**Background**
Builders of machine tools and handling equipment need an AC servo motor with a holding brake for feed axes, some of them vertical. It bolts to machines already laid out for a 130 mm motor and runs from an existing drive.

**Goals**
- 1.5 kW; 7.16 Nm rated and 21.48 Nm peak; 2000 rpm rated and 3000 rpm top.
- Absolute position within one turn, 24 bits.
- The brake holds at least 10 Nm when power fails. The held shaft rocks by no more than 1.5 degrees.
- The shaft end carries 686 N radially and 343 N axially. With both applied at rated speed, the bearings last 10,000 hours.
- A failed position sensor can be replaced with the motor still bolted to its machine.

**Constraints**
- Drive: 220 V three-phase, 8.2 A continuous and 27 A peak; 5 V for the sensor. The brake has its own 24 V DC, plus or minus 10 %, and may be wired either way round.
- Machine face: a bore for a 110 h7 pilot, 6 mm high; four M8 bolts on a 145 mm circle; 130 mm square outline.
- Shaft end: 55 mm out from the face, the outer 47 mm at 22 h6, 8 x 7 x 36 key, M6 thread 20 mm deep.
- Existing cables fit an MS3102E18-10P power receptacle and CM10 receptacles with two pins (brake) and ten pins (sensor). All three plugs must be reachable from one side.
- At most 200 mm behind the mounting face, and at most 9 kg.
- Continuous duty at rated power in 40 °C air, with coolant and washing: IP67 with plugs mated.
- 12,000 a year. This is a middle-priced product: cost counts, but not ahead of life and sealing.

**Design reasoning**

**What the shaft end asks for**

The worst case is 686 N at the tip, 55 mm ahead of the mounting face, with 343 N along the shaft. The seal needs a land larger than the 22 mm end, so it runs on 24 mm and the front bearing has a 25 mm bore: a sealed 6205. Its centre lies 12.5 mm behind the face and the rear bearing's 117.5 mm further back. The front bearing then carries 686 x (117.5 + 67.5) / 117.5 = 1,080 N. With the axial load, the equivalent is 0.56 x 1,080 + 1.8 x 343 = 1,220 N. Against a rating of 14 kN that gives about 1,500 million turns, or 12,500 hours at 2000 rpm. A push toward the motor does no worse, since the wave spring behind the rear bearing takes 50 N off it. To an outward pull the spring adds its force. One of 100 N would make 0.56 x 1,080 + 1.7 x 443 = 1,360 N, or about 9,100 hours, which is too short. The spring is therefore of thin 0.3 mm strip and gives 50 N: 0.56 x 1,080 + 1.7 x 393 = 1,270 N, or about 11,100 hours. With the shaft pointing down, the rotor's 2.3 kg adds 22 N and leaves about 10,200. Whether the rear bearing runs quietly on so little must be tested.

The front bearing locates the shaft both ways. Its outer ring is clamped between a shoulder and a steel keeper, its inner ring between a collar and a circlip. At the circlip's 23.9 mm groove, 686 N x 60 mm bends the shaft to 31 MPa; even fourfold for the notch, that is under C45's fatigue limit of about 250. A sealed 6004 at the rear floats against a wave spring.

**Torque inside 200 mm**

Rated torque on an 80 mm bore and a 40 mm stack is a shear of 7.16 / (2π x 0.04² x 0.04) = 17.8 kPa. A distributed winding would do this, but its end turns stand out about 25 mm each way, where the potted ends here take 10 and 12.5 mm. The motor would grow from 180.5 to about 208 mm behind the face. I therefore use twelve teeth with one coil each, and ten poles.

Each tooth carries 38 turns of 1.12 mm wire. At 8.2 A the bore sees 38 x 24 x 8.2 / (π x 0.08) = 29.8 kA/m. With a winding factor of 0.933 and a field wave of about 0.94 T, that makes 7.4 Nm; seal, bearings and iron take about 0.2. At 27 A I estimate 23 Nm. The leads see about 170 V at 3000 rpm, which leaves the 220 V drive some room.

The stator core is in two parts, a star of teeth and a yoke pressed over its dovetails. Ready-wound bobbins slide onto the teeth from outside, so no needle has to reach through a slot. Bridges 0.6 mm thick join the teeth at the bore and cost about 2 % of the torque. The rotor carries twenty loaf-shaped magnets in two rows, 3 degrees apart against cogging, under a 0.2 mm glass band. This leaves 0.5 mm of running gap a side.

**Getting the heat out**

Copper loss at rated current is 3 x 8.2² x 0.34 = 69 W cold, and more when hot. The aluminium housing is shrunk onto the stator by 0.2 mm. Aluminium outgrows steel by 0.0014 mm a kelvin on this diameter, so at the loose end of the bore's tolerance it grips up to about 135 °C. Epoxy potting carries heat from the end turns and bonds the core at both ends.

**Three housings instead of a pot**

A front flange and stator shell in one casting would save a joint. At 1.2 degrees of draft, its wall would change by 1.2 mm over the 56.5 mm length, and the shrink's hoop stress of about 113 MPa would fall on cast metal. I put a sawn 6063-T6 extrusion between two castings instead. The wall behind the stator is 3 mm at the corners and 3.5 mm on the flats.

Both end pieces have thick places: the flange plate is 12.5 mm, and the rear has solid ribs and screw lugs. They are A356 poured in gravity dies, with feeders and chills at the heavy spots. The thin encoder cover is pressure die-cast in A380. All three volumes suit dies. Iron housings would add nearly 3 kg and break the 9 kg limit.

The shrink spreads the housing's ends, so both spigot seats are finished after potting, true to the stator's bore. The spigots fit with 0.03 mm of play and centre the rotor.

**A brake that does not care about polarity**

A permanent-magnet brake is compact, but it releases only with the right polarity and within a window of current. The brief allows either wiring and a 10 % swing, so springs apply this brake and a coil releases it.

Each spring has a rate of about 15 N/mm and is compressed by 6.6 mm: 100 N, or 600 N for six. They clamp a disc with two linings at an effective radius of 32.5 mm. At a friction of 0.4 that holds 600 x 2 x 0.4 x 0.0325 = 15.6 Nm, and at 0.28 still 10.9 Nm. One lining would hold only 7.8 Nm. The coil takes 24² / 27 = 21 W. I estimate its pull at 750 N when hot, at 21.6 V and over a worn gap of 0.3 mm.

The rear bearing is pressed on the shaft first and passes through the brake's 43 mm bore, so the rear end slides on by hand and no force goes through the balls. A 52 mm bearing would need a 53 mm bore and leave the inner pole, 56 mm outside, only 1.5 mm thick.

The disc slides on a splined hub. Both splines stay as sintered, with 0.12 mm of play on each flank. That is 0.59 degrees, and the armature's guides add 0.13.

**An encoder that follows the shaft**

A code disc fixed straight to the shaft would be cheaper. But the housing outgrows the shaft by about 130 x 11.5e-6 x 60 = 0.09 mm, and the front bearing's end play adds some 0.17 mm. The photodiode array stands only 0.5 mm behind the disc. The encoder therefore has its own two 6801 bearings, and a steel leaf holds it against turning while it moves with the shaft. Slots in the leaf let its zero be set. The 2048-line disc is centred on its own tracks and bonded, and two dowels place the board.

**Keeping water out**

O-rings of 1.5 mm cord seal both housing joints and the encoder cover, squeezed by 23 %. Gaskets under the receptacles are squeezed by 19 %. The shaft seal's sprung lip faces out, so outside pressure closes it.

**Leads, plugs and the way it goes together**

All three receptacles point the same way: power on a pedestal, brake on a lower pad behind it, encoder on the cover. Phase, brake and encoder leads end in keyed plugs, and the earth lead has its own screw. Loops let the rear end stand 50 mm off, the brake receptacle 20 and the cover 30 while they are plugged. A moulded guide keeps the phase leads off the brake's moving parts.

The flange takes its bearing and keeper, then the rotor, then the potted stator. The power plug goes home, and the rear end with its complete brake slides on while the shaft is turned to find the spline. The encoder, cover and seal follow. To replace the encoder, remove the cover's four screws, unplug it, and undo one hub screw and two leaf screws. The shim is chosen anew, and the zero is set with direct current through the winding and the brake released, so a hanging load must first be propped and only then uncoupled: the brake holds it through that same coupling.

**Check against the brief**

- Power, torque and speed: to be tested. About 7.2 Nm is left after drag against 7.16, which is hardly any margin; if it falls short, the stack must grow into the 19.5 mm left.
- 24-bit position: to be tested. The interpolator supplies 13 of the bits. The board may reach about 92 °C, so its JST GH connectors, rated to 85, must be changed for hotter ones, and its chips' pin assignments must be checked before ordering. Whether the drive reads its RS-485 data stays open until the buyer names the protocol.
- Brake torque: not yet shown. It is 10.9 Nm at the lowest friction assumed, and springs 9 % weak would miss 10. The linings' lowest friction and the springs' least force must be settled before release.
- Brake release at 21.6 V: to be tested; either polarity works.
- Rock when held: met by calculation, 0.7 degrees nominal and about 1.2 if the sintered splines scatter by 0.2 mm.
- Shaft loads and bearing life: fatigue life met by calculation with the load at the tip, at least 12,500 hours for a push toward the motor and about 11,100 for an outward pull with the shaft level. Pointing down, it has 2 % in hand, so the spring must be shown to stay under 54 N. Whether the rear bearing runs quietly on its 50 N spring is to be tested, and so is the life of the grease in a hot motor.
- Sensor replaced in place: met, though a hanging load must be propped and uncoupled to set the zero.
- Machine face, shaft end, receptacles and plugs on one side: met, with a 109.97 mm pilot, 9 mm holes on 145, a 130 mm square, and a 21.994 mm shaft end with key and thread as asked.
- Length behind the face: met, 180.5 mm.
- Mass: planned at 7.4 kg, with a piece-by-piece estimate of 8.0; to be weighed, but under 9 either way.
- Continuous duty at 40 °C: to be tested. The winding has no sensor and relies on the drive's thermal model. The buyer has yet to confirm that the drive has one; otherwise the winding needs a thermistor.
- IP67: to be tested, above all at the shaft seal.
- 12,000 a year: the processes suit it. Cost: not costed.

design.py (build123d, millimetres) builds the pieces and their assembly, and ends with product, the parts list, where each made piece names the folder of its shop programs. Its other words: bodies: what moves as one, the first standing still; joins: how the copies of a body hold; joints: a tree, each at 0 in the pose drawn; after: joints that move first; flexible: thin and springy; stops: copies that meet at the end of a range; springs: their two ends; cables: drawn only; order: each copy with the way it comes from, and how far; show: about six seconds of the product at work; stands: false if it is held, hung or bolted down; mounted: what a wall, door or bench holds; in_place: wound, tied or threaded where it sits; carries: the load of its use; yearly: how many are made in a year; spec: the ratings, loads, sizes and flows of such a product; drives: what moves each axis; tools: tool points with their payload. Part 1 of 3:

FILE: design.py
"""AC servo motor, 1.5 kW, 130 mm flange, with holding brake and 24-bit encoder.

Motor axes: Z along the shaft from the mounting face, Y toward the receptacles, X toward the far side.
"""
import math

from build123d import *


# ---------------------------------------------------------------- fits and shop sizes
LEAD = 0.5                      # lead-in chamfer
STOCK, COVER_STOCK = 1.2, 0.5   # on cast faces that are machined
CAST_R = 1.5                    # in the inside corners of castings
SLIP = 0.03                     # play of pilots and sliding seats, taken off the shaft
SPIGOT_PLAY = 0.03              # H7/h6 between the housings, which centres the rotor in the stator
BOND = 0.02                     # for retaining compound in the encoder's bearings
GRIP = 0.012                    # k5 bearing seats
BALL_PLAY = 0.05                # between the two parts of a bearing
SHRINK, HUB_GRIP = 0.06, 0.02   # rotor core on its knurled seat, brake hub on its ground seat
# The housing, heated to 170 C, is shrunk on the stator. It outgrows the steel by 0.0014 a kelvin: at the top of its H7 bore it grips up to 135 C.
STATOR_SHRINK = 0.2
KEY_FIT = 0.02                  # P9 keyways
CORD, GLAND_DEPTH, GLAND_W = 1.5, 1.15, 2.1      # O-rings, squeezed 23 %
GASKET_FREE, GASKET_T = 0.8, 0.65        # under each receptacle, squeezed 19 %
PITCH = {2: 0.4, 2.5: 0.45, 3: 0.5, 4: 0.7, 5: 0.8, 6: 1.0}
CLEAR = {2: 2.2, 2.5: 2.9, 3: 3.4, 4: 4.5, 5: 5.5, 6: 6.6}
TAP_DRILL = {2: 1.6, 2.5: 2.05, 3: 2.5, 4: 3.3, 5: 4.2, 6: 5.0}
DRILL_POINT = 140


def polar(radius, angle):
    return radius * math.cos(math.radians(angle)), radius * math.sin(math.radians(angle))


def circle_of(pcd, count, start=0):
    return [polar(pcd / 2, start + 360 * k / count) for k in range(count)]


def square_of(side):
    return [(x * side / 2, y * side / 2) for x, y in ((1, 1), (-1, 1), (-1, -1), (1, -1))]


def slope(length, angle):
    return length * math.tan(math.radians(angle))


# ---------------------------------------------------------------- front flange (130 frame: pilot 110 h7, 4 x M8 on 145)
FRAME, FRAME_R = 130, 13
PLATE_T, FLANGE_L, FLANGE_DRAFT, COLLAR_BLEND = 12.5, 17, 1, 0.8
PILOT_D, PILOT_H = 110, 6
MOUNT_D, MOUNT_HOLES = 9, circle_of(145, 4, 45)
TIE_PCD, TIE_ANGLE = 135, 30    # housing screws, two opposite pinwheels
FRONT_TIES, REAR_TIES = circle_of(TIE_PCD, 4, TIE_ANGLE), circle_of(TIE_PCD, 4, -TIE_ANGLE)
NOTCH_W, NOTCH_DEPTH = 12.5, 8
DISH_D, DISH_Z, NOSE_D = 100, 1.5, 50            # recess in the pilot and the boss of the seal
WEB_Z = -3.5                    # inner face of the end wall
RIB_T, RIB_Z, RIBS, FIRST_RIB = 3.5, -12, 6, 30
FRONT_SPIGOT_D, SPIGOT_L, SPIGOT_WALL, GLAND_AT = 120, 5, 3, 1.2
SEAL, SEAL_GRIP, LIP_GRIP, DUST_GRIP = (24, 40, 7), 0.2, 0.8, 0.3      # its case and lips as they are before fitting
SEAL_Z, THROAT_D, RELIEF_D, RELIEF_H = -1.5, 37, 45, 0.5
FRONT_BEARING, FRONT_BEARING_Z = (25, 52, 15), -20                     # 6205
FRONT_BOSS_D, EAR_D = 60, 9
KEEPER_D, KEEPER_T, KEEPER_SINK = 77, 3, 9
KEEPER_NIP = 0.2                # the outer ring stands proud of its boss, so that the keeper clamps it
FRONT_BOSS_Z = FRONT_BEARING_Z + KEEPER_NIP
KEEPER_SCREWS, KEEPER_TAP = circle_of(64, 3, 90), 10.5

# ---------------------------------------------------------------- stator housing
BODY, LAND, BARREL_D, EDGE_R = 129, 78, 128, 1   # over the ribs, width of a side, round the corners
HOUSING_L = 56.5
GROOVE_FROM, GROOVE_TO, GROOVE_LEAN = 16.5, 29.5, 2
EXTRUDED_BORE = 119
REAR_SPIGOT_D, MOUTH_L = 124, 5.3        # wider than the stator, which so cannot mark the O-ring's seat
SEAT_STOCK = 0.25               # the shrink widens both spigots' seats, so they are finished with the stator in and potted, true to its bore
TIE_TAP = 16
SEAM_Z = -FLANGE_L - HOUSING_L

# ---------------------------------------------------------------- stator: 12 slots
# The core is in two parts: a star of straight teeth, which takes the ready-wound bobbins from outside, and a yoke that is pressed over it.
STATOR_D, STATOR_BORE, SLOTS = 122, 80, 12
SHEET_T, SHEETS = 0.5, 80
STACK_L, STACK_Z = SHEET_T * SHEETS, -26
STACK_MID, STACK_END = STACK_Z - STACK_L / 2, STACK_Z - STACK_L
TOOTH_W, SHOE_X, YOKE_X, SHOE_ANGLE, SHOE_TIP = 11, 41.5, 53.8, 12.5, 1.2
BRIDGE_T = 0.6                  # from shoe to shoe; it saturates, and costs 2 % of the torque
DOVETAIL, DOVETAIL_GRIP = (8.6, 10, 2), 0.02     # neck, tip, length
HEADER_ANGLE = 135              # the phases leave on the near side, beside the pedestal
FIRST_TOOTH = HEADER_ANGLE - 52.5
LINER_T, LINER_DRAFT, LINER_PLAY = 0.8, 0.5, 0.1
TUBE_W, TUBE_CROWN, TUBE_R = 13, 1.9, 1.5        # outside of the bobbin's tube; its ends stand this far beyond the stack
CHEEK_H, CHEEK_R, CHEEK_GAP = 9, 2, 0.4
CREEPAGE = 2.5                  # from the winding round a cheek's edge to the core, for 220 V
CHEEK_XS = SHOE_X, YOKE_X - LINER_PLAY           # outer faces
CHEEK_WS = [2 * slope(x, 180 / SLOTS) - CHEEK_GAP for x in (CHEEK_XS[0], CHEEK_XS[1] - LINER_T)]
COIL_X, COIL_GAP = (CHEEK_XS[0] + LINER_T + 0.1, CHEEK_XS[1] - LINER_T - 0.13), 0.6
COIL_W = CHEEK_WS[1] - 2 * (CREEPAGE - LINER_T - LINER_PLAY)
SEPARATOR, SEPARATOR_R = (14, STACK_L + 2 * CHEEK_H, 0.25), 48.3       # between coils of different phases
# 38 turns a tooth in layers of 8, 8, 8, 8 and 6, four teeth a phase, in star: 0.34 ohm, 170 V between the leads at 3000 rpm.
# With the magnets at 100 C it gives 7.4 Nm at 8.2 A and 23 Nm at 27 A, of which seal, bearings and iron take 0.2.
# From the first tooth on, the phases run U U V V W W twice over, and the hands of the coils R L L R three times over.
WIRE_D, TAILS = 1.12, [(46, -6), (46, 6)]
RING_D, RING_BORE, BOARD_T = 111, 82, 1.6
RING_Z = STACK_END - CHEEK_H
TAIL_HOLE, PHASE_HOLE = 1.4, 1.8
HEADER, HEADER_R, HEADER_PITCH, HEADER_PIN, PLUG_OUT = (20.5, 6.6, 12), 51.5, 7, 1.5, 7.5
CONTACT_D, CONTACT_L, PIN_REACH = 3, 14, 11      # crimped on the phase leads; they grip the header's pins over 5.5
POT_D, POT_BORE, POT_FRONT, POT_BACK, POT_GAP = 113, 80.6, 10, 12.5, 0.3   # poured in the housing, to within POT_GAP of each spigot

# ---------------------------------------------------------------- rotor: 10 poles in two rows
POLES, SKEW = 10, 3
CORE_D, CORE_BORE, POLE_RIB = 69, 30, (1.6, 0.8)
CORE_HOLE, CORE_HOLES = 8, circle_of(46, POLES)  # under the poles, where little flux runs; they lower the inertia
MAGNET_T, MAGNET_EDGE, MAGNET_ANGLE, MAGNET_L = 4.8, 2.5, 33, STACK_L / 2
BAND_T = 0.2
BALANCE_D, BALANCE_T, BALANCE_HOLE, BALANCE_HOLES = 76, 2, 5, circle_of(62, 10)

# ---------------------------------------------------------------- rear housing, from its joint face
REAR_L, REAR_DRAFT = 69.5, 1.2
BACK_Z = SEAM_Z - REAR_L
LUG_L, SCALLOP_X, SCALLOP_Y, SCALLOP_R = 14.5, 52.8, 21.5, 10
BEVEL = [(-55, 73, 66), (-71, 48.5, 41.5)]       # back bevel: z, half width at the middle of a side and at its ends
CORNER_BEVEL = [(79, -56), (58, -71)]            # r, z
PEDESTAL_Z, PEDESTAL_W, PEDESTAL_Y, PEDESTAL_FOOT = -19, 37.5, 88.5, 54
PEDESTAL_DRAFT, PEDESTAL_R = 1.8, 2.5
BRAKE_PAD_END, BRAKE_PAD_Y, BRAKE_PLUG_Z, SEAT_H = -64, 72.5, -51.5, 0.3
POWER_PORT, SIGNAL_PORT = 28, 13.5
ROOM_D, ROOM_FLOOR, ROOM_BEVEL = 115, -66, (8.5, 6)
BRAKE_SEAT_Z, BRAKE_STEP = -50, 2
REAR_BEARING, FLOAT, WAVE_H = (20, 42, 12), 0.5, 2                     # 6004: it stays on the shaft and passes through the brake
REAR_BEARING_Z = BRAKE_SEAT_Z - FLOAT - REAR_BEARING[2]
REAR_BOSS_D, SLEEVE_D = 50, 30  # a sleeve through the hole guides the shaft while the motor is closed
BOSS_D, SMALL_BOSS_D, BOSS_DRAFT = 10, 8, 2
COVER_BOSS_Z, COVER_TAP, BRAKE_TAP = -55.5, 8.5, 12
EARTH_AT, EARTH_Z, EARTH_TAP = (12, 33.5), -57.5, 7.5
DAIS_D, DAIS_H = 62, 2.5        # carries the encoder and centres its cover
LEAF_SCREWS, LEAF_TAP, LEAF_BOSS_Z = circle_of(54, 2), 7, -59.5

# ---------------------------------------------------------------- brake, from its back face
BRAKE_D, BRAKE_BORE, BRAKE_L, BRAKE_PCD = 96, REAR_BEARING[1] + 1, 24, 85
BRAKE_Z, BRAKE_PILOT_D, BRAKE_PILOT_L = SEAM_Z + BRAKE_SEAT_Z, 95, 4
WELL_IN, WELL_OUT, WELL_DEPTH = 56, 74, 18.5
FIRST_MOUNT, FIRST_POST = 30, 90
BRAKE_MOUNTS, BRAKE_POSTS, BRAKE_SPRINGS = circle_of(BRAKE_PCD, 3, FIRST_MOUNT), circle_of(BRAKE_PCD, 3, FIRST_POST), circle_of(BRAKE_PCD, 6)
POST_TAP, LEAD_HOLE, LEAD_HOLE_AT = 9, 6, (0, (WELL_IN + WELL_OUT) / 4)
BUSH_BORE, BUSH_RIM, BUSH_RIM_T = 4, 8, 1
AIR_GAP, ARMATURE_T, DISC_T, BRAKE_PLATE_T = 0.2, 4.8, 6, 3.8
ARMATURE_BORE, PLATE_BORE = BRAKE_BORE, 56.5     # the armature covers the whole inner pole
SPACER_D, SPACER_L = 8, AIR_GAP + ARMATURE_T + DISC_T
GUIDE_D, HEAD_NOTCH_W = SPACER_D + 0.1, 11
# Six springs of 100 N on two linings hold 15.6 Nm at the linings' friction of 0.4, and still 10.9 Nm at 0.28.
SPRING_D, SPRING_WIRE, SPRING_COILS, SPRING_FREE, POCKET_D, POCKET_DEPTH = 7.5, 1.3, 8, 23.1, 8, 16.3
SPRING_L = POCKET_DEPTH + AIR_GAP
DISC_D, LINING_BORE, LINING_T = 74, 55.3, 1.5    # the linings are ground to DISC_T once they are bonded
DISC_BOSS_D, DISC_STEP, DISC_BOSS_Z = 55, 0.5, 9
SPLINE_TEETH, SPLINE_ROOT, SPLINE_TIP, SPLINE_FOOT, SPLINE_FLANK = 18, 44, 49, 5.4, 30
SPLINE_PLAY = (0.12, 0.15)      # on each flank and over the tips, both as sintered: with the armature's play the braked shaft rocks 0.7 degrees
# Lead-ins: length, and how far flanks and tips stand back. The teeth find each other from 1.5 aside or 3.5 degrees off.
HUB_NOSE, DISC_MOUTH, PUNCH_LAND = (1.5, 0.9, 0.8), (1, 0.6, 0.6), 0.15
HUB_Z, HUB_L, HUB_D, SPLINE_L = -72, 21.5, 38, 9
HUB_KEY, HUB_KEY_DEPTH = (8, 7, 18), 4           # DIN 6885 for a shaft of 25
# The lead guide, from the front of the brake plate: a trough that keeps the leads off plate, disc and armature.
TROUGH_R, TROUGH_T, TROUGH_L, TROUGH_DRAFT, TROUGH_ANGLES = BRAKE_D / 2 + 0.2, 1.2, 34, 0.5, (45, 153)
FIN_R, FIN_T, FOOT_R, FOOT_T = 55.5, 1.8, 38, 1.5
PLUG_NOTCH_ANGLE, PLUG_NOTCH_L = HEADER_ANGLE - 13, 12.5
TROUGH_SCREWS = [polar(BRAKE_PCD / 2, angle) for angle in (62, 111)]

# ---------------------------------------------------------------- encoder cover, from its joint face
COVER_L, COVER_D, COVER_DRAFT, COVER_WALL, COVER_EDGE = 37.5, 68, 1.8, 2.5, 2.5
COVER_T, COVER_W, COVER_TOP, COVER_FOOT, COVER_BEVEL, COVER_R = 5, 74, 39.2, -40, (9, 12.5), 16
COVER_SCREWS = [(25, 34), (-25, 34), (-25, -30), (25, -30)]
COVER_PAD_W, COVER_SEAT_Y, PAD_DRAFT, ENCODER_PLUG_Z = 25, 38.7, 0.6, -24

# ---------------------------------------------------------------- encoder, from the front face of its base
LEAF_T, LEAF_STEP, LEAF_R, LEAF_KNEE, LEAF_W, LEAF_D, LEAF_BORE = 0.25, 3.75, 1.5, 19.5, 38, 61, 17
BASE_LAND_W, BASE_LAND_H = 17, 0.8               # the leaf lies on this land only: its wings give both ways with the shaft's end play and growth
LEAF_SLOT, LEAF_SWING = CLEAR[3], 12             # the zero is set in the slots
ENCODER_Z = BACK_Z - DAIS_H - LEAF_STEP - LEAF_T - BASE_LAND_H
ENCODER_D, ENCODER_L, ENCODER_LIP, ENCODER_THROAT, DISC_ROOM = 47, 17.5, 1, 18, 36.5
# Two 6801: a spacer parts the inner rings, and a wave spring between the outer rings takes up their play before these are bonded.
ENCODER_BEARING, BEARING_GAP = (12, 21, 5), 2
DECK_Z = -ENCODER_LIP - 2 * ENCODER_BEARING[2] - BEARING_GAP
BASE_SCREWS, BASE_TAP = [(x, y) for x in (6, -6) for y in (15, -15)], 6
BOARD_SCREWS, BOARD_TAP, BOARD_BORE = circle_of(41.5, 3, 30), 6, 10
BOARD_PIN, BOARD_PINS, BOARD_PIN_DEPTH, BOARD_PIN_HOLE = (2, 6), circle_of(41.5, 2), 4, 2.05       # they set the array over the tracks
# The lamp is a point source behind a collimating lens, in a TO-46 can whose flange stops on a shoulder. The array lies 0.5 behind the tracks.
LAMP = dict(can=4.7, high=5.5, flange=5.4, thick=0.5, legs=6.5, pitch=2.54)
LAMP_AT, LAMP_HOLE, LAMP_SINK, LAMP_SEAT = (0, -14.5), 4.75, 5.6, 7.5
LAMP_PADS, LAMP_PAD_HOLE = [(-9.5, -13.5), (-7, -15)], 0.8
# The disc has room on its pilot: it is pushed true to its own tracks, within 0.003, under a camera as the hub turns, and then bonded.
CODE_D, CODE_BORE, CODE_T, CODE_PLAY = 35, 10, 1, 0.3
TAIL_D, TAIL_L, TAIL_PLAY = 8, 9, 0.01           # g6, ground with the journals
SHIM_D, SHIM_T = 14, 0.5        # its thickness is chosen at assembly, so that the leaf lies unstrained
CODE_HUB_L, CODE_BORE_L, CODE_FLANGE_D, CODE_FLANGE_Z, CODE_COLLAR_D = ENCODER_L, 10.5, 20, DECK_Z - 2, 14
SOCKET_AT, SOCKET = (0, 11), (9.5, 4.2, 4.3)     # JST GH, five ways, side entry

# ---------------------------------------------------------------- shaft (22 h6, key 8 x 7 x 36 to DIN 6885, M6 x 20)
SHAFT_D, SHAFT_OUT, SHAFT_USE, SHAFT_EDGE = 22, 55, 47, 1
KEY, KEY_DEPTH, END_TAP = (8, 7, 36), 4, 20      # on the far side
KEY_NOSE = (3, 1)               # lead-in on the flanks and the top of the key's square end
SEAL_LEAD, SEAL_LAND_Z = (0.7, 2), -2            # the seal's land lies below the bearing's seat, so that nothing is pressed over it
KEY_SCREW_Z, KEY_SCREW_SINK, KEY_TAP = 27, 3.2, 5.5
COLLAR_D, NECK_D, HUB_SEAT_D, WAIST_D, STUB_D, TAIL_TAP = 33, 28, 25, 24, 14, 11
CENTRES = (8.4, 4.8)            # 60 degree centres to DIN 332 in tip and tail
CLIP_T, CLIP_GROOVE_D, CLIP_GROOVE_W, CLIP_LAND = 1.2, 23.9, 1.3, 2.2  # DIN 471
REAR_SEAT_Z = SEAM_Z + REAR_BEARING_Z + REAR_BEARING[2]
SHAFT_STEPS = [                 # diameter, from z, to z
    (SHAFT_D - 0.006, SHAFT_OUT, SHAFT_OUT - SHAFT_USE),
    (SEAL[0], SHAFT_OUT - SHAFT_USE, SEAL_LAND_Z),
    (FRONT_BEARING[0] + GRIP, SEAL_LAND_Z, FRONT_BEARING_Z),
    (COLLAR_D, FRONT_BEARING_Z, STACK_Z + BALANCE_T),
    (CORE_BORE + SHRINK, STACK_Z + BALANCE_T, STACK_END - BALANCE_T - 1),
    (NECK_D, STACK_END - BALANCE_T - 1, HUB_Z),
    (HUB_SEAT_D + HUB_GRIP, HUB_Z, HUB_Z - HUB_L - CLIP_GROOVE_W - CLIP_LAND),
    (WAIST_D, HUB_Z - HUB_L - CLIP_GROOVE_W - CLIP_LAND, REAR_SEAT_Z),
    (REAR_BEARING[0] + GRIP, REAR_SEAT_Z, SEAM_Z + REAR_BEARING_Z - 1),
    (STUB_D, SEAM_Z + REAR_BEARING_Z - 1, ENCODER_Z + SHIM_T),
    (TAIL_D - TAIL_PLAY, ENCODER_Z + SHIM_T, ENCODER_Z - TAIL_L)]
CLIP_ZS = (FRONT_BEARING_Z + FRONT_BEARING[2], HUB_Z - HUB_L - CLIP_GROOVE_W)     # rear flanks of the grooves

# ---------------------------------------------------------------- receptacles, caps and label
# MS3102E18-10P: barrel 1-1/8-18 UNEF, flange 35, four holes of 3.2 on a square of 27. CM10: holes on a square of 17.
POWER = dict(flange=35, thick=4, holes=27, hole=3.2, screw=3, barrel=28.5, high=19, bore=23, back=25, deep=7, pin=2.4, cup=3.6, cups=5)
SIGNAL = dict(flange=22.5, thick=2, holes=17, hole=2.7, screw=2.5, barrel=14.5, high=6.5, bore=12, back=12, deep=7, pin=1, cup=1.6, cups=3.5)
POWER_PINS, BRAKE_PINS = [(-2.8, -2.8), (-2.8, 2.8), (2.8, 2.8), (2.8, -2.8)], [(-2, 0), (2, 0)]
ENCODER_PINS = [(x, y) for y in (-2.4, 2.4) for x in (-2.2, 0, 2.2)] + [(x, 0) for x in (-3.6, -1.2, 1.2, 3.6)]
POWER_TAP, SIGNAL_TAP = 7, 6.5
POWER_CAP = dict(d=31, mouth=29.7, skirt=16.5, lip=33, top=2, tab=(10, 3))
SIGNAL_CAP = dict(d=16.2, mouth=15.9, skirt=6, lip=17.5, top=1.5, tab=None)
LABEL, LABEL_T, LABEL_Z = (45, 30), 0.2, -50.5   # energy label
CAP_GRIP = 0.3                  # the caps stretch over the barrels
WASHER, EARTH_WASHER = (6.1, 9.9, 1.6), (4.1, 7, 1.2)                  # DIN 7980, under the housing screws and the earth screw
LUG_T, LUG_OD, LUG_REACH = 0.8, 7.5, 9.5         # earth lug
POWER_LEAD, BRAKE_LEAD, SIGNAL_LEAD = 2.4, 1.4, 0.8
# Every lead lies in a loop, and all but the earth lead end in a keyed plug: the rear housing stands 50 off, the brake receptacle 20 and the cover 30 while they are plugged.
LEAD_BEND, PORT_ENTRY = 3.2, 57.5                # radius in diameters; height at which the earth lead turns up
PHASE_LOOP_Z, PHASE_STEP, PHASE_RUN, PHASE_BOW, PHASE_LEGS = -112, -3, 52.5, 54, (-7, -2.8, 2.8)      # three loops side by side in the guide
EARTH_RISE, EARTH_LOOP = 53.5, (27, 46, -106)
BRAKE_SOCKET, BRAKE_PLUG_OUT, CUP_LAP = (8, 5, 8), 3, 2                # soldered on the receptacle's cups; it passes the port
BRAKE_LOOP, BRAKE_LOOP_LOW, BRAKE_LOOP_STEP = (-17, 44, -130), 30, 2.5
ENCODER_LOOP, ENCODER_LOOP_TOP, ENCODER_STEP = (-12, -15, -176.8), 25, 1.6
PLUG_PITCH = 1.25


# ================================================================ sketches that several pieces share
def outline(corners, plane=Plane.XY):
    """A closed outline through corners (u, v) or (u, v, radius)."""
    with BuildSketch() as sketch:
        Polygon(*[c[:2] for c in corners], align=None)
        for u, v, radius in (c for c in corners if len(c) == 3):
            fillet(sketch.vertices().sort_by_distance((u, v, 0))[0], radius)
    return plane * sketch.sketch


def section(corners):
    """Half a section (r, z), to be revolved about Z."""
    return outline(corners, Plane.XZ)


def annulus(outer, inner, z=0):
    with BuildSketch(Plane.XY.offset(z)) as sketch:
        Circle(outer / 2)
        Circle(inner / 2, mode=Mode.SUBTRACT)
    return sketch.sketch


def tap_drill_depth(size, depth):
    return depth + 2 * PITCH[size]


def tapped(size, depth):
    """A blind thread that runs down from z = 0, with the drill's run-on and point."""
    core, floor = TAP_DRILL[size] / 2, -tap_drill_depth(size, depth)
    with BuildPart() as hole:
        revolve(section([(0, 0), (size / 2, 0), (size / 2, -depth), (core, -depth), (core, floor),
                         (0, floor - slope(core, 90 - DRILL_POINT / 2))]), Axis.Z)
    return hole.part


def frame_profile(across, land, barrel, z=0):
    """The motor's section: four flat sides, the corners relieved for the mounting bolts."""
    with BuildSketch(Plane.XY.offset(z)) as sketch:
        Circle(barrel / 2)
        RectangleRounded(across, land, EDGE_R)
        RectangleRounded(land, across, EDGE_R)
        fillet([v for v in sketch.vertices() if abs(math.hypot(v.X, v.Y) - barrel / 2) < 1e-4], EDGE_R)
    return sketch.sketch


def spigot_line(d, face, way):
    """Outside of a spigot with its O-ring groove, from the joint face to the tip."""
    r, floor = (d - SPIGOT_PLAY) / 2, d / 2 - GLAND_DEPTH
    return [(radius, face + way * z) for radius, z in (
        (r, 0), (r, GLAND_AT), (floor, GLAND_AT), (floor, GLAND_AT + GLAND_W), (r, GLAND_AT + GLAND_W),
        (r, SPIGOT_L - LEAD), (r - LEAD, SPIGOT_L))]


def cast_collar(d, face, end):
    """A pilot or spigot as cast: stock and draft on it, a radius at its root."""
    way = math.copysign(STOCK, end - face)
    r, root, toe = d / 2 + STOCK, face + way, d / 2 + STOCK + CAST_R + 0.1
    with BuildPart() as collar:
        revolve(section([(0, face + way / 2), (toe, face + way / 2), (toe, root), (r, root, CAST_R), (r - 0.2, end + way), (0, end + way)]), Axis.Z)
    return collar.part


def cast_boss(d, floor, top):
    """A screw boss with its draft and the radius at its foot."""
    foot = d / 2 + slope(top - floor, BOSS_DRAFT)
    toe = foot + CAST_R + 0.1
    with BuildPart() as boss:
        revolve(section([(0, floor - 1), (toe, floor - 1), (toe, floor), (foot, floor, CAST_R), (d / 2, top), (0, top)]), Axis.Z)
    return boss.part


def foot_edges(body):
    """Where a boss meets the face that it stands on."""
    return [edge for face in body.faces() for wire in face.inner_wires() for edge in wire.edges()]


def upright(y, z):
    """The plane of a receptacle's seat: its z points up, its y toward the back."""
    return Plane((0, y, z), (1, 0, 0), (0, 1, 0))


BACKWARD = Rot(0, 180, 0)


# ================================================================ front flange
def screw_notches():
    """Open pockets for the heads of the front housing screws."""
    x, y = FRONT_TIES[0]
    with BuildPart() as notches:
        with BuildSketch(Plane.XY.offset(-NOTCH_DEPTH)):
            with PolarLocations(0, 4):
                with Locations((x + NOTCH_W / 2, y)):
                    SlotCenterToCenter(NOTCH_W, NOTCH_W)
        extrude(amount=NOTCH_DEPTH + 2 * STOCK, taper=-BOSS_DRAFT)
    return notches.part


def flange_casting():
    spigot_in, tip = FRONT_SPIGOT_D / 2 - SPIGOT_WALL, -FLANGE_L - SPIGOT_L - STOCK
    top, boss_end, draft = PILOT_H + STOCK, FRONT_BOSS_Z - STOCK, 0.5
    seat, seal, throat = FRONT_BEARING[1] / 2 - STOCK, SEAL[1] / 2 - STOCK, THROAT_D / 2 - STOCK
    shoulder = FRONT_BEARING_Z + FRONT_BEARING[2] - STOCK
    with BuildPart() as room:               # for the end turns, round the bearing boss, its ears and its ribs
        revolve(section([(spigot_in + draft, tip), (spigot_in - draft, WEB_Z), (FRONT_BOSS_D / 2 + draft, WEB_Z), (FRONT_BOSS_D / 2 - draft, tip)]), Axis.Z)
        with BuildSketch(Plane.XY.offset(WEB_Z)):
            with PolarLocations((FRONT_BOSS_D / 2 + spigot_in) / 2, RIBS, FIRST_RIB):
                Rectangle(spigot_in - FRONT_BOSS_D / 2 + 3, RIB_T)
        extrude(amount=RIB_Z - WEB_Z, taper=BOSS_DRAFT, mode=Mode.SUBTRACT)
        with BuildSketch(Plane.XY.offset(WEB_Z)):
            with Locations(*KEEPER_SCREWS):
                Circle(EAR_D / 2 + draft)
        extrude(amount=boss_end - WEB_Z, taper=BOSS_DRAFT, mode=Mode.SUBTRACT)
        fillet(room.edges().group_by(Axis.Z)[-1], CAST_R)
    with BuildPart() as casting:
        # the collar blends into the back of the plate, and both are cut to the square
        with BuildSketch(Plane.XY.offset(STOCK)):
            Rectangle(2 * FRAME, 2 * FRAME)
        extrude(amount=-PLATE_T - STOCK)
        collar = FRAME - 2 * slope(PLATE_T + STOCK, FLANGE_DRAFT)
        extrude(frame_profile(collar, LAND + 1, BARREL_D + 1, -PLATE_T), amount=PLATE_T - FLANGE_L - STOCK, taper=FLANGE_DRAFT)
        fillet(foot_edges(casting), COLLAR_BLEND)
        with BuildSketch(Plane.XY.offset(STOCK)):
            RectangleRounded(FRAME, FRAME, FRAME_R)
        extrude(amount=-FLANGE_L - 2 * STOCK, taper=FLANGE_DRAFT, mode=Mode.INTERSECT)
        add([cast_collar(PILOT_D, 0, PILOT_H), cast_collar(FRONT_SPIGOT_D, -FLANGE_L, -FLANGE_L - SPIGOT_L)])
        # dish round the seal boss, cored bore
        revolve(section([(DISH_D / 2, top), (DISH_D / 2 - draft, DISH_Z, CAST_R), (NOSE_D / 2 + draft, DISH_Z, CAST_R), (NOSE_D / 2, top)]),
                Axis.Z, mode=Mode.SUBTRACT)
        revolve(section([(0, tip), (FRONT_BOSS_D / 2 + EAR_D, tip), (FRONT_BOSS_D / 2 + EAR_D, boss_end), (seat + 0.3, boss_end), (seat - 0.3, shoulder, CAST_R),
                         (throat, shoulder), (throat - 0.2, STOCK), (seal - 0.2, STOCK, 1), (seal + 0.2, top), (0, top)]), Axis.Z, mode=Mode.SUBTRACT)
        add(room.part, mode=Mode.SUBTRACT)
        add(screw_notches(), mode=Mode.SUBTRACT)
    return casting.part


def flange_lines():
    """Turned lines (r, z): pilot, seal bore, spigot and bearing bore."""
    pilot, seal, seat = (PILOT_D - SLIP) / 2, SEAL[1] / 2, FRONT_BEARING[1] / 2
    shoulder = FRONT_BEARING_Z + FRONT_BEARING[2]
    return dict(
        pilot=[(pilot - LEAD, PILOT_H), (pilot, PILOT_H - LEAD), (pilot, 0)],
        seal=[(seal + LEAD, PILOT_H), (seal, PILOT_H - 1), (seal, SEAL_Z), (THROAT_D / 2, SEAL_Z), (THROAT_D / 2, shoulder + RELIEF_H)],
        spigot=spigot_line(FRONT_SPIGOT_D, -FLANGE_L, -1),
        seat=[(seat + LEAD, FRONT_BOSS_Z), (seat, FRONT_BOSS_Z + LEAD), (seat, shoulder), (RELIEF_D / 2, shoulder), (RELIEF_D / 2, shoulder + RELIEF_H)])


def make_front_flange():
    line, far, tip = flange_lines(), FRAME, -FLANGE_L - SPIGOT_L
    with BuildPart() as flange:
        add(flange_casting())
        revolve(section([*line["seal"][::-1], *line["pilot"], (far, 0), (far, -FLANGE_L), *line["spigot"], (DISH_D / 2, tip),
                         (DISH_D / 2, FRONT_BOSS_Z), *line["seat"]]), Axis.Z, mode=Mode.INTERSECT)
        with Locations(*MOUNT_HOLES):
            Hole(MOUNT_D / 2)
        with Locations(*FRONT_TIES):
            Hole(CLEAR[6] / 2)
        with Locations(*[Pos(x, y, FRONT_BOSS_Z) * BACKWARD for x, y in KEEPER_SCREWS]):
            add(tapped(4, KEEPER_TAP), mode=Mode.SUBTRACT)
    return flange.part


def make_bearing_keeper():
    with BuildPart() as keeper:
        extrude(annulus(KEEPER_D, RELIEF_D), amount=KEEPER_T)
        with Locations(*[(x, y, KEEPER_T) for x, y in KEEPER_SCREWS]):
            CounterSinkHole(CLEAR[4] / 2, KEEPER_SINK / 2, counter_sink_angle=90)
    return keeper.part


# ================================================================ stator housing
def housing_profile():
    """The extruded section: two grooves in each side, down to the barrel."""
    with BuildSketch() as grooves:
        with BuildSketch(mode=Mode.PRIVATE) as one:
            Polygon((BODY / 2 - 9, GROOVE_FROM), (BODY / 2 + 1, GROOVE_FROM), (BODY / 2 + 1, GROOVE_TO),
                    (BODY / 2 - 9, GROOVE_TO - GROOVE_LEAN), align=None)
            mirror(about=Plane.XZ)
        with PolarLocations(0, 4):
            add(one.sketch)
        Circle(BARREL_D / 2, mode=Mode.SUBTRACT)
    with BuildSketch() as profile:
        add(frame_profile(BODY, LAND, BARREL_D))
        add(grooves.sketch, mode=Mode.SUBTRACT)
        fillet([v for v in profile.vertices() if GROOVE_FROM - 0.1 < min(abs(v.X), abs(v.Y)) < GROOVE_TO + 0.1], 0.6)
        Circle(EXTRUDED_BORE / 2, mode=Mode.SUBTRACT)
    return profile.sketch


def housing_bore():
    """From the back: the seat of the rear spigot, the stator's seat, the shoulder it stops on, the seat of the flange's spigot."""
    mouth, seat, front, shoulder = REAR_SPIGOT_D / 2, STATOR_D / 2, FRONT_SPIGOT_D / 2, STACK_Z + FLANGE_L
    return [(mouth + 0.4, -HOUSING_L), (mouth, 1 - HOUSING_L), (mouth, MOUTH_L - HOUSING_L), (seat, MOUTH_L + 1.5 - HOUSING_L),
            (seat, shoulder), (front - SEAT_STOCK, shoulder), (front - SEAT_STOCK, -MOUTH_L), (front, -MOUTH_L), (front, -1), (front + 0.4, 0)]


def make_stator_housing():
    with BuildPart() as housing:
        extrude(housing_profile(), amount=-HOUSING_L)
        revolve(section([(0, -HOUSING_L), *housing_bore(), (0, 0)]), Axis.Z, mode=Mode.SUBTRACT)
        with Locations(*FRONT_TIES, *[Pos(x, y, -HOUSING_L) * BACKWARD for x, y in REAR_TIES]):
            add(tapped(6, TIE_TAP), mode=Mode.SUBTRACT)
    return housing.part


# ================================================================ stator
def turned_by(point, angle):
    return polar(math.hypot(*point[:2]), math.degrees(math.atan2(point[1], point[0])) + angle) + tuple(point[2:])


def repeated(half, count):
    """The corners of an outline, from the upper half of its tooth on +X, listed from the outside in."""
    tooth = [(x, -y) for x, y in half[::-1]] + half
    return [turned_by(p, 360 * k / count) for k in range(count) for p in tooth]


def dovetail(grip=0.0):
    neck, tip, length = DOVETAIL
    return [(YOKE_X + length, (tip + grip) / 2), (YOKE_X, (neck + grip) / 2)]


def shoe():
    """From the root of a tooth to the bridge."""
    r = STATOR_BORE / 2
    return [(SHOE_X, TOOTH_W / 2), polar(r + SHOE_TIP, SHOE_ANGLE), polar(r + BRIDGE_T + 0.04, SHOE_ANGLE)]


def star_corners():
    return repeated([*dovetail(DOVETAIL_GRIP), (YOKE_X, TOOTH_W / 2), *shoe()], SLOTS)


def yoke_corners():
    """The yoke's inside: a flat with a dovetail for each tooth."""
    half = dovetail()
    side = [*[(x, -y) for x, y in half[::-1]], *half, (YOKE_X, slope(YOKE_X, 180 / SLOTS))]
    return [turned_by(p, 360 * k / SLOTS) for k in range(SLOTS) for p in side]


def make_stator_lamination():
    with BuildPart() as lamination:
        extrude(outline(star_corners()), amount=SHEET_T)
        Hole(STATOR_BORE / 2)
    return lamination.part


def make_yoke_lamination():
    with BuildPart() as lamination:
        with BuildSketch():
            Circle((STATOR_D + STATOR_SHRINK) / 2)
            add(outline(yoke_corners()), mode=Mode.SUBTRACT)
        extrude(amount=SHEET_T)
    return lamination.part


def tooth_room():
    """The bobbin's bore, which widens toward the shoe."""
    with BuildPart() as room:
        with BuildSketch(Plane.YZ.offset(CHEEK_XS[1])):
            Rectangle(TOOTH_W + LINER_PLAY, STACK_L + 2 * LINER_PLAY)
        extrude(amount=CHEEK_XS[0] - CHEEK_XS[1], taper=-LINER_DRAFT)
    return room.part


def ridged(width, beyond, radius, x):
    """A section of the bobbin: its ends stand beyond the stack and fall to both sides by the draft."""
    half, high = width / 2, STACK_L / 2 + beyond
    low = high - slope(half, 2 * LINER_DRAFT)
    return outline([(half, -low, radius), (half, low, radius), (0, high), (-half, low, radius), (-half, -low, radius), (0, -high)], Plane.YZ.offset(x))


def cheek(k):
    """The inner (0) or the outer cheek; it thins toward its edges."""
    x, half, way = CHEEK_XS[k], CHEEK_WS[k] / 2, 1 - 2 * k
    edge, middle = x + way * LINER_T, x + way * (LINER_T + slope(half, LINER_DRAFT))
    with BuildPart() as plate:
        extrude(ridged(CHEEK_WS[k], CHEEK_H, CHEEK_R, x), amount=2 * LINER_T, both=True)
        extrude(outline([(x, -half), (edge, -half), (middle, 0), (edge, half), (x, half)]), amount=STACK_L, both=True, mode=Mode.INTERSECT)
    return plate.part


def make_tooth_insulator():
    """A bobbin in one piece, with no seam between winding and tooth; z = 0 in the middle of the stack."""
    with BuildPart() as insulator:
        extrude(ridged(TUBE_W, TUBE_CROWN, TUBE_R, CHEEK_XS[0]), amount=CHEEK_XS[1] - CHEEK_XS[0], dir=(1, 0, 0))
        add([cheek(0), cheek(1)])
        add(tooth_room(), mode=Mode.SUBTRACT)
    return insulator.part


def coil_body():
    """A winding's outside: it grows as the slot widens, and stops short of the outer cheek's edge."""
    knee = (COIL_W + COIL_GAP) / 2 / slope(1, 180 / SLOTS)
    with BuildPart() as body:
        for x in (COIL_X[0], knee, COIL_X[1]):
            build = slope(min(x, knee), 180 / SLOTS) - COIL_GAP / 2 - TUBE_W / 2
            with BuildSketch(Plane.YZ.offset(x)):
                RectangleRounded(TUBE_W + 2 * build, STACK_L + 2 * (TUBE_CROWN + build), TUBE_R + build)
        loft(ruled=True)
        with BuildSketch(Plane.XY.offset(-STACK_L / 2 - TUBE_CROWN - 1)):
            with Locations(*TAILS):
                Circle(WIRE_D / 2)
        extrude(amount=TUBE_CROWN - CHEEK_H - BOARD_T)
    return body.part


def make_coil():
    with BuildPart() as coil:
        add(coil_body())
        with BuildSketch(Plane.YZ):
            RectangleRounded(TUBE_W, STACK_L + 2 * TUBE_CROWN, TUBE_R)
        extrude(amount=YOKE_X, mode=Mode.SUBTRACT)
    return coil.part


def make_phase_separator():
    with BuildPart() as separator:
        with BuildSketch():
            RectangleRounded(*SEPARATOR[:2], EDGE_R)
        extrude(amount=SEPARATOR[2])
    return separator.part


TOOTH_ANGLES = [FIRST_TOOTH + 360 * k / SLOTS for k in range(SLOTS)]
TAIL_PADS = [turned_by(tail, angle) for angle in TOOTH_ANGLES for tail in TAILS]
HEADER_PINS = [(HEADER_PITCH * k, 0) for k in (1, 0, -1)]
PHASE_PADS = [turned_by((x, HEADER_R), HEADER_ANGLE - 90) for x, _ in HEADER_PINS]
SEPARATORS = [Rot(0, 0, angle - 180 / SLOTS) * Pos(SEPARATOR_R, SEPARATOR[2] / 2) * Rot(90, 0, 0) for angle in TOOTH_ANGLES[::2]]


def make_wiring_ring():
    """Joins the coils in star; its underside faces the back."""
    with BuildPart() as ring:
        extrude(annulus(RING_D, RING_BORE), amount=BOARD_T)
        with Locations(*TAIL_PADS):
            Hole(TAIL_HOLE / 2)
        with Locations(*PHASE_PADS):
            Hole(PHASE_HOLE / 2)
    return ring.part


def make_potting():
    """Resin round the end turns and in the slots, bonded to the housing on both sides of the core; z = 0 in the middle of the stack."""
    half, pot, bore = STACK_L / 2, POT_D / 2, POT_BORE / 2
    front, back = -FLANGE_L - SPIGOT_L - POT_GAP - STACK_MID, SEAM_Z + SPIGOT_L + POT_GAP - STACK_MID
    wall = [(r, z - FLANGE_L - STACK_MID) for r, z in housing_bore()[2:6]]
    with BuildPart() as wound_tooth:
        add(coil_body())
        for x, width, way in zip(CHEEK_XS, CHEEK_WS, (1, -1)):
            with Locations((x + way * LINER_T * 0.6, 0)):
                Box(1.3 * LINER_T, width, STACK_L + 2 * (CHEEK_H + 2 * LINER_PLAY))
    with BuildPart() as potting:
        revolve(section([(bore, -half - POT_BACK), (pot, -half - POT_BACK), (pot, back), *wall, (wall[-1][0], front), (pot, front),
                         (pot, half + POT_FRONT), (bore, half + POT_FRONT)]), Axis.Z)
        with BuildSketch():
            Circle(STATOR_D / 2)
            with PolarLocations(0, SLOTS, FIRST_TOOTH):
                flank = [*shoe()[::-1], (YOKE_X, TOOTH_W / 2)]
                add(outline([*flank, (YOKE_X, slope(YOKE_X, 180 / SLOTS)), *[turned_by((x, -y), 360 / SLOTS) for x, y in flank[::-1]]]), mode=Mode.SUBTRACT)
        extrude(amount=half, both=True, mode=Mode.SUBTRACT)
        with PolarLocations(0, SLOTS, FIRST_TOOTH):
            add(wound_tooth.part, mode=Mode.SUBTRACT)
        with Locations(*SEPARATORS):
            add(make_phase_separator(), mode=Mode.SUBTRACT)
        extrude(annulus(RING_D, RING_BORE, -half - CHEEK_H), amount=-BOARD_T, mode=Mode.SUBTRACT)
        with BuildSketch(Plane.XY.offset(-half - CHEEK_H)):
            with PolarLocations(HEADER_R, 1, HEADER_ANGLE):
                Rectangle(HEADER[1], HEADER[0])
        extrude(amount=-POT_BACK, mode=Mode.SUBTRACT)
    return potting.part


# ================================================================ rotor
def shaft_line():
    """The shaft's outside (r, z) from its tip to its tail, every step chamfered; a low step is all chamfer."""
    radii, line = [0, *(d / 2 for d, _, _ in SHAFT_STEPS), 0], []
    for k, (_, start, end) in enumerate(SHAFT_STEPS):
        before, r, after = radii[k:k + 3]
        rise, fall = [r - other if r - other < LEAD + 0.1 else LEAD for other in (before, after)]
        deep, long = {0: (SHAFT_EDGE, SHAFT_EDGE), 1: SEAL_LEAD}.get(k, (rise, rise))
        line += [(r - deep, start), (r, start - long)] if rise > 0 else [(r, start)]
        line += [(r, end + fall), (r - fall, end)] if fall > 0 else [(r, end)]
    return [p for p, last in zip(line, [(0, 0), *line]) if math.dist(p, last) > 1e-6]


def make_shaft():
    line = shaft_line()
    with BuildPart() as shaft:
        revolve(section([(0, SHAFT_OUT), *line, (0, line[-1][1])]), Axis.Z)
        for z in CLIP_ZS:
            extrude(annulus(COLLAR_D, CLIP_GROOVE_D, z), amount=CLIP_GROOVE_W, mode=Mode.SUBTRACT)
        with BuildSketch(Plane.YZ.offset(SHAFT_D / 2 - KEY_DEPTH)):
            with Locations((0, SHAFT_OUT)):
                SlotOverall(2 * KEY[2], KEY[0] - KEY_FIT, rotation=90)
        extrude(amount=KEY[1], mode=Mode.SUBTRACT)
        with BuildSketch(Plane.YZ.offset(HUB_SEAT_D / 2 - HUB_KEY_DEPTH)):
            with Locations((0, HUB_Z - HUB_L / 2)):
                SlotOverall(HUB_KEY[2], HUB_KEY[0] - KEY_FIT, rotation=90)
        extrude(amount=HUB_KEY[1], mode=Mode.SUBTRACT)
        with Locations(Plane.YZ.offset(SHAFT_D / 2 - KEY_DEPTH)):
            with Locations((0, KEY_SCREW_Z)):
                add(tapped(3, KEY_TAP), mode=Mode.SUBTRACT)
        with Locations((0, 0, SHAFT_OUT)):
            add(tapped(6, END_TAP), mode=Mode.SUBTRACT)
            CounterSinkHole(0.5, CENTRES[0] / 2, depth=END_TAP, counter_sink_angle=60)
        with Locations(Pos(0, 0, line[-1][1]) * BACKWARD):
            add(tapped(3, TAIL_TAP), mode=Mode.SUBTRACT)
            CounterSinkHole(0.5, CENTRES[1] / 2, depth=TAIL_TAP, counter_sink_angle=60)
    return shaft.part


def rotor_profile():
    with BuildSketch() as profile:
        Circle(CORE_D / 2)
        with PolarLocations(CORE_D / 2, POLES, 180 / POLES):
            Rectangle(2 * POLE_RIB[1], POLE_RIB[0])         # ribs that place the magnets
        Circle(CORE_BORE / 2, mode=Mode.SUBTRACT)
        with Locations(*CORE_HOLES):
            Circle(CORE_HOLE / 2, mode=Mode.SUBTRACT)
    return profile.sketch


def make_rotor_lamination():
    with BuildPart() as lamination:
        extrude(rotor_profile(), amount=SHEET_T)
    return lamination.part


def make_magnet():
    """A loaf: thin edges make the field a sine."""
    r, half = CORE_D / 2, MAGNET_ANGLE / 2
    with BuildPart() as magnet:
        with BuildSketch():
            with BuildLine():
                ThreePointArc(polar(r, -half), (r, 0), polar(r, half))
                Line(polar(r, half), polar(r + MAGNET_EDGE, half))
                ThreePointArc(polar(r + MAGNET_EDGE, half), (r + MAGNET_T, 0), polar(r + MAGNET_EDGE, -half))
                Line(polar(r + MAGNET_EDGE, -half), polar(r, -half))
            make_face()
        extrude(amount=MAGNET_L)
    return magnet.part


def make_magnet_band():
    """Glass tape, its resin filling the valleys between the magnets."""
    with BuildPart() as band:
        extrude(annulus(CORE_D + 2 * (MAGNET_T + BAND_T), CORE_D + 2 * (MAGNET_EDGE - LEAD)), amount=STACK_L)
        for row in (0, 1):
            with Locations((0, 0, STACK_L - MAGNET_L * (row + 1))):
                with PolarLocations(0, POLES, SKEW * row):
                    add(make_magnet(), mode=Mode.SUBTRACT)
    return band.part


def make_balance_ring():
    """Its holes take the balancing putty."""
    with BuildPart() as ring:
        extrude(annulus(BALANCE_D, CORE_BORE), amount=BALANCE_T)
        with Locations(*BALANCE_HOLES):
            Hole(BALANCE_HOLE / 2)
    return ring.part


# ================================================================ rear housing
def bevel_profile(z, middle, ends):
    """A square with bowed sides."""
    with BuildSketch(Plane.XY.offset(z)) as profile:
        with BuildLine():
            for k in range(4):
                ThreePointArc(*[turned_by(p, 90 * k) for p in ((ends, -ends), (middle, 0), (ends, ends))])
        make_face()
    return profile.sketch


def rear_room():
    """The room round the brake, with the bearing boss, the ribs that centre the brake and the screw bosses."""
    tip, r, boss_top = SPIGOT_L + STOCK, ROOM_D / 2, BRAKE_SEAT_Z + STOCK
    low, floor = r - slope(tip - ROOM_FLOOR - ROOM_BEVEL[1], REAR_DRAFT), Plane.XY.offset(ROOM_FLOOR)
    with BuildPart() as room:
        revolve(section([(0, tip), (r, tip), (low, ROOM_FLOOR + ROOM_BEVEL[1], 4), (low - ROOM_BEVEL[0], ROOM_FLOOR, 4), (0, ROOM_FLOOR)]), Axis.Z)
        revolve(section([(0, ROOM_FLOOR - 1), (REAR_BOSS_D / 2 + 3, ROOM_FLOOR - 1), (REAR_BOSS_D / 2 + 3, ROOM_FLOOR),
                         (REAR_BOSS_D / 2 + 0.6, ROOM_FLOOR, CAST_R), (REAR_BOSS_D / 2, boss_top), (0, boss_top)]), Axis.Z, mode=Mode.SUBTRACT)
        with BuildSketch(floor):
            with PolarLocations((REAR_BEARING[1] / 2 + r) / 2, len(BRAKE_MOUNTS), FIRST_MOUNT):
                Rectangle(r - REAR_BEARING[1] / 2, RIB_T + 1.5)
        extrude(amount=boss_top + BRAKE_STEP - ROOM_FLOOR, taper=BOSS_DRAFT, mode=Mode.SUBTRACT)
        for places, d, top in ((BRAKE_MOUNTS, BOSS_D, boss_top), (COVER_SCREWS, SMALL_BOSS_D, COVER_BOSS_Z),
                               ([EARTH_AT], SMALL_BOSS_D, EARTH_Z), (LEAF_SCREWS, SMALL_BOSS_D, LEAF_BOSS_Z)):
            with Locations(*places):
                add(cast_boss(d, ROOM_FLOOR, top), mode=Mode.SUBTRACT)
    return room.part


def rear_ports():
    """The ways from the two receptacles into the room."""
    with BuildPart() as ports:
        for y, z, d in ((PEDESTAL_Y, PEDESTAL_Z, POWER_PORT), (BRAKE_PAD_Y, BRAKE_PLUG_Z, SIGNAL_PORT)):
            with BuildSketch(upright(y + STOCK, z)):
                Circle(d / 2)
            extrude(amount=PEDESTAL_FOOT - 4 - y, taper=BOSS_DRAFT)
    return ports.part

def rear_casting():
    back, tip, dais = -REAR_L - STOCK, SPIGOT_L + STOCK, -REAR_L - DAIS_H - STOCK
    rib_top, seat, floor = BRAKE_SEAT_Z + BRAKE_STEP + STOCK, REAR_BEARING[1] / 2 - STOCK, REAR_BEARING_Z - WAVE_H + STOCK
    with BuildPart() as bevel:
        loft([bevel_profile(*row) for row in BEVEL], ruled=True)
        with Locations((0, 0, BEVEL[0][0])):
            Box(2 * FRAME, 2 * FRAME, REAR_L, align=(Align.CENTER, Align.CENTER, Align.MIN))
        revolve(section([(0, tip), (CORNER_BEVEL[0][0], tip), *CORNER_BEVEL, (0, CORNER_BEVEL[1][1])]), Axis.Z, mode=Mode.INTERSECT)
    with BuildPart() as scallop:
        extrude(outline([(SCALLOP_X, -SCALLOP_Y, SCALLOP_R), (SCALLOP_X, -LAND / 2 - 3), (FRAME, -LAND / 2 - 3), (FRAME, -SCALLOP_Y)],
                        Plane.XY.offset(-LUG_L)), amount=-REAR_L, taper=-REAR_DRAFT)
    with BuildPart() as pad:                # of the brake's receptacle; it runs forward under the pedestal
        front = PEDESTAL_Z + PEDESTAL_W / 2
        with BuildSketch(upright(PEDESTAL_FOOT, (front + BRAKE_PAD_END) / 2)):
            RectangleRounded(PEDESTAL_W, front - BRAKE_PAD_END, PEDESTAL_R)
        extrude(amount=BRAKE_PAD_Y - SEAT_H - PEDESTAL_FOOT, taper=PEDESTAL_DRAFT)
    with BuildPart() as casting:
        extrude(frame_profile(BODY, LAND, BARREL_D, STOCK), amount=back - STOCK, taper=REAR_DRAFT)
        add(pad.part)
        fillet(foot_edges(casting), CAST_R)
        add(bevel.part, mode=Mode.INTERSECT)
        with PolarLocations(0, 4):
            add(scallop.part, mode=Mode.SUBTRACT)
        add([cast_collar(REAR_SPIGOT_D, 0, SPIGOT_L), cast_collar(DAIS_D, -REAR_L, -REAR_L - DAIS_H)])
        # pedestal of the power receptacle, and the pad of the brake's behind it
        with BuildSketch(upright(PEDESTAL_FOOT, PEDESTAL_Z)):
            RectangleRounded(PEDESTAL_W, PEDESTAL_W, PEDESTAL_R)
        extrude(amount=PEDESTAL_Y + STOCK - PEDESTAL_FOOT, taper=PEDESTAL_DRAFT)
        add(pad.part)
        with BuildSketch(upright(BRAKE_PAD_Y - SEAT_H, BRAKE_PLUG_Z)):
            RectangleRounded(SIGNAL["flange"] + 0.5, SIGNAL["flange"] + 0.5, PEDESTAL_R)
        extrude(amount=SEAT_H + STOCK, taper=BOSS_DRAFT)
        add(rear_room(), mode=Mode.SUBTRACT)
        revolve(section([(0, rib_top), (seat + 0.3, rib_top), (seat - 0.3, floor, CAST_R), (SLEEVE_D / 2 - STOCK + 0.2, floor),
                         (SLEEVE_D / 2 - STOCK - 0.2, dais), (0, dais)]), Axis.Z, mode=Mode.SUBTRACT)
        add(rear_ports(), mode=Mode.SUBTRACT)
    return casting.part


def rear_lines():
    """Turned lines (r, z): spigot, brake seat with bearing bore, dais."""
    seat, step, dais, floor = REAR_BEARING[1] / 2, BRAKE_PILOT_D / 2, (DAIS_D - SLIP) / 2, REAR_BEARING_Z - WAVE_H
    return dict(
        spigot=spigot_line(REAR_SPIGOT_D, 0, 1),
        seat=[(step + LEAD, BRAKE_SEAT_Z + BRAKE_STEP + STOCK), (step, BRAKE_SEAT_Z + BRAKE_STEP + STOCK - LEAD), (step, BRAKE_SEAT_Z),
              (seat + LEAD, BRAKE_SEAT_Z), (seat, BRAKE_SEAT_Z - LEAD), (seat, floor), (SLEEVE_D / 2, floor), (SLEEVE_D / 2, -REAR_L - DAIS_H)],
        dais=[(dais - LEAD, -REAR_L - DAIS_H), (dais, -REAR_L - DAIS_H + LEAD), (dais, -REAR_L)])


def make_rear_housing():
    line, far = rear_lines(), FRAME
    with BuildPart() as housing:
        add(rear_casting())
        revolve(section([*line["dais"], (far, -REAR_L), (far, 0), *line["spigot"], (line["seat"][0][0], SPIGOT_L), *line["seat"]]),
                Axis.Z, mode=Mode.INTERSECT)
        for y, z, size, plug, depth in ((PEDESTAL_Y, PEDESTAL_Z, PEDESTAL_W, POWER, POWER_TAP),
                                        (BRAKE_PAD_Y, BRAKE_PLUG_Z, SIGNAL["flange"] + 2, SIGNAL, SIGNAL_TAP)):
            with BuildSketch(upright(y, z)):
                Rectangle(size, size)
            extrude(amount=2 * STOCK, mode=Mode.SUBTRACT)
            with Locations(upright(y, z)):
                with Locations(*square_of(plug["holes"])):
                    add(tapped(plug["screw"], depth), mode=Mode.SUBTRACT)
        with Locations(*REAR_TIES):
            Hole(CLEAR[6] / 2, LUG_L + 1)
        with Locations(*[(x, y, BRAKE_SEAT_Z) for x, y in BRAKE_MOUNTS]):
            add(tapped(5, BRAKE_TAP), mode=Mode.SUBTRACT)
        with Locations((*EARTH_AT, EARTH_Z)):
            add(tapped(4, EARTH_TAP), mode=Mode.SUBTRACT)
        with Locations(*[Pos(x, y, -REAR_L) * BACKWARD for x, y in COVER_SCREWS]):
            add(tapped(4, COVER_TAP), mode=Mode.SUBTRACT)
        with Locations(*[Pos(x, y, -REAR_L - DAIS_H) * BACKWARD for x, y in LEAF_SCREWS]):
            add(tapped(3, LEAF_TAP), mode=Mode.SUBTRACT)
    return housing.part


# ================================================================ brake
def brake_pilot():
    r = (BRAKE_PILOT_D - SLIP) / 2
    return [(r - LEAD, 0), (r, LEAD), (r, BRAKE_PILOT_L)]


def brake_bore():
    r = BRAKE_BORE / 2
    return [(r + LEAD, BRAKE_L), (r, BRAKE_L - LEAD), (r, 0)]


def make_brake_body():
    """The magnet: two ring poles round the coil."""
    r = BRAKE_D / 2
    with BuildPart() as body:
        revolve(section([*brake_pilot(), (r, BRAKE_PILOT_L), (r, BRAKE_L), *brake_bore()]), Axis.Z)
        extrude(annulus(WELL_OUT, WELL_IN, BRAKE_L), amount=-WELL_DEPTH, mode=Mode.SUBTRACT)
        with Locations(*[(x, y, BRAKE_L) for x, y in BRAKE_SPRINGS]):
            Hole(POCKET_D / 2, POCKET_DEPTH)
        with Locations(*BRAKE_MOUNTS):
            Hole(CLEAR[5] / 2)
        with Locations(LEAD_HOLE_AT):
            Hole(LEAD_HOLE / 2)
        with Locations(*[(x, y, BRAKE_L) for x, y in BRAKE_POSTS]):
            add(tapped(4, POST_TAP), mode=Mode.SUBTRACT)
    return body.part


def make_brake_coil():
    """840 turns of 0.375 wire, 27 ohm: 21 W at 24 V. At 130 C and 21.6 V, over a worn gap of 0.3, it pulls 750 N against the springs' 600."""
    with BuildPart() as coil:
        extrude(annulus(WELL_OUT - 0.4, WELL_IN + 0.4), amount=WELL_DEPTH - 1)
        chamfer(coil.edges().filter_by(GeomType.CIRCLE), LEAD)
    return coil.part


def notched_disc(bore):
    """A brake plate, notched clear of the mounting screws' heads."""
    with BuildSketch() as profile:
        add(annulus(BRAKE_D - 1, bore))
        with PolarLocations(BRAKE_PCD / 2 + HEAD_NOTCH_W / 2, len(BRAKE_MOUNTS), FIRST_MOUNT):
            SlotCenterToCenter(HEAD_NOTCH_W, HEAD_NOTCH_W, mode=Mode.SUBTRACT)
        fillet([v for v in profile.vertices() if abs(math.hypot(v.X, v.Y) - (BRAKE_D - 1) / 2) < 1e-4 and abs(v.Y) > 1], 1.5)
    return profile.sketch


def make_armature():
    """It slides on the spacers in three reamed holes."""
    with BuildPart() as armature:
        extrude(notched_disc(ARMATURE_BORE), amount=ARMATURE_T)
        with Locations(*BRAKE_POSTS):
            Hole(GUIDE_D / 2)
    return armature.part


def make_brake_plate():
    with BuildPart() as plate:
        extrude(notched_disc(PLATE_BORE), amount=BRAKE_PLATE_T)
        with Locations(*BRAKE_POSTS):
            Hole(CLEAR[4] / 2)
        with Locations(*TROUGH_SCREWS):
            Hole(3 / 2)
    return plate.part


def make_brake_spacer():
    with BuildPart() as spacer:
        extrude(annulus(SPACER_D, CLEAR[4]), amount=SPACER_L)
        chamfer(spacer.edges().filter_by(GeomType.CIRCLE).group_by(SortBy.RADIUS)[-1], 0.3)
    return spacer.part


def make_brake_spring():
    with BuildPart() as spring:
        extrude(annulus(SPRING_D, SPRING_D - 2 * SPRING_WIRE), amount=SPRING_L)
    return spring.part


def spline_profile(flank=0.0, radial=0.0, z=0):
    """The hub's teeth, grown on each flank and over roots and tips."""
    half = [(r / 2 + radial, SPLINE_FOOT / 2 + flank - slope((r - SPLINE_ROOT) / 2 + radial, SPLINE_FLANK)) for r in (SPLINE_TIP, SPLINE_ROOT)]
    return outline(repeated(half, SPLINE_TEETH), Plane.XY.offset(z))


def disc_mouth():
    """The chamfer that leads the hub's teeth in."""
    long, *wider = DISC_MOUTH
    with BuildPart() as mouth:
        loft([spline_profile(*[play + PUNCH_LAND for play in SPLINE_PLAY], DISC_BOSS_Z - long),
              spline_profile(*[play + more for play, more in zip(SPLINE_PLAY, wider)], DISC_BOSS_Z)], ruled=True)
    return mouth.part


def make_friction_disc():
    """The steel carrier of the linings; z = 0 lies on the armature."""
    r, boss, web = DISC_D / 2, DISC_BOSS_D / 2, (LINING_T, DISC_T - LINING_T)
    with BuildPart() as disc:
        revolve(section([(0, DISC_STEP), (boss, DISC_STEP), (boss, web[0]), (r, web[0]), (r, web[1]), (boss, web[1]), (boss, DISC_BOSS_Z), (0, DISC_BOSS_Z)]), Axis.Z)
        extrude(spline_profile(*SPLINE_PLAY), amount=DISC_BOSS_Z, mode=Mode.SUBTRACT)
        add(disc_mouth(), mode=Mode.SUBTRACT)
    return disc.part


def make_brake_lining():
    with BuildPart() as lining:
        extrude(annulus(DISC_D, LINING_BORE), amount=LINING_T)
    return lining.part


def hub_keyway():
    with BuildSketch() as keyway:
        Rectangle(HUB_SEAT_D / 2 - HUB_KEY_DEPTH + HUB_KEY[1] + 0.3, HUB_KEY[0] + KEY_FIT, align=(Align.MIN, Align.CENTER))
    return keyway.sketch


def brake_hub(bore):
    """z = 0 is the rear end, where the teeth are pointed."""
    long, flank, radial = HUB_NOSE
    with BuildPart() as hub:
        loft([spline_profile(-flank, -radial), spline_profile(-PUNCH_LAND, -PUNCH_LAND, long)], ruled=True)
        extrude(spline_profile(z=long), amount=SPLINE_L - long)
        Cylinder(HUB_D / 2, HUB_L, align=(Align.CENTER, Align.CENTER, Align.MIN))
        Hole(bore / 2)
        extrude(hub_keyway(), amount=HUB_L, mode=Mode.SUBTRACT)
    return hub.part


def make_brake_hub():
    return brake_hub(HUB_SEAT_D)
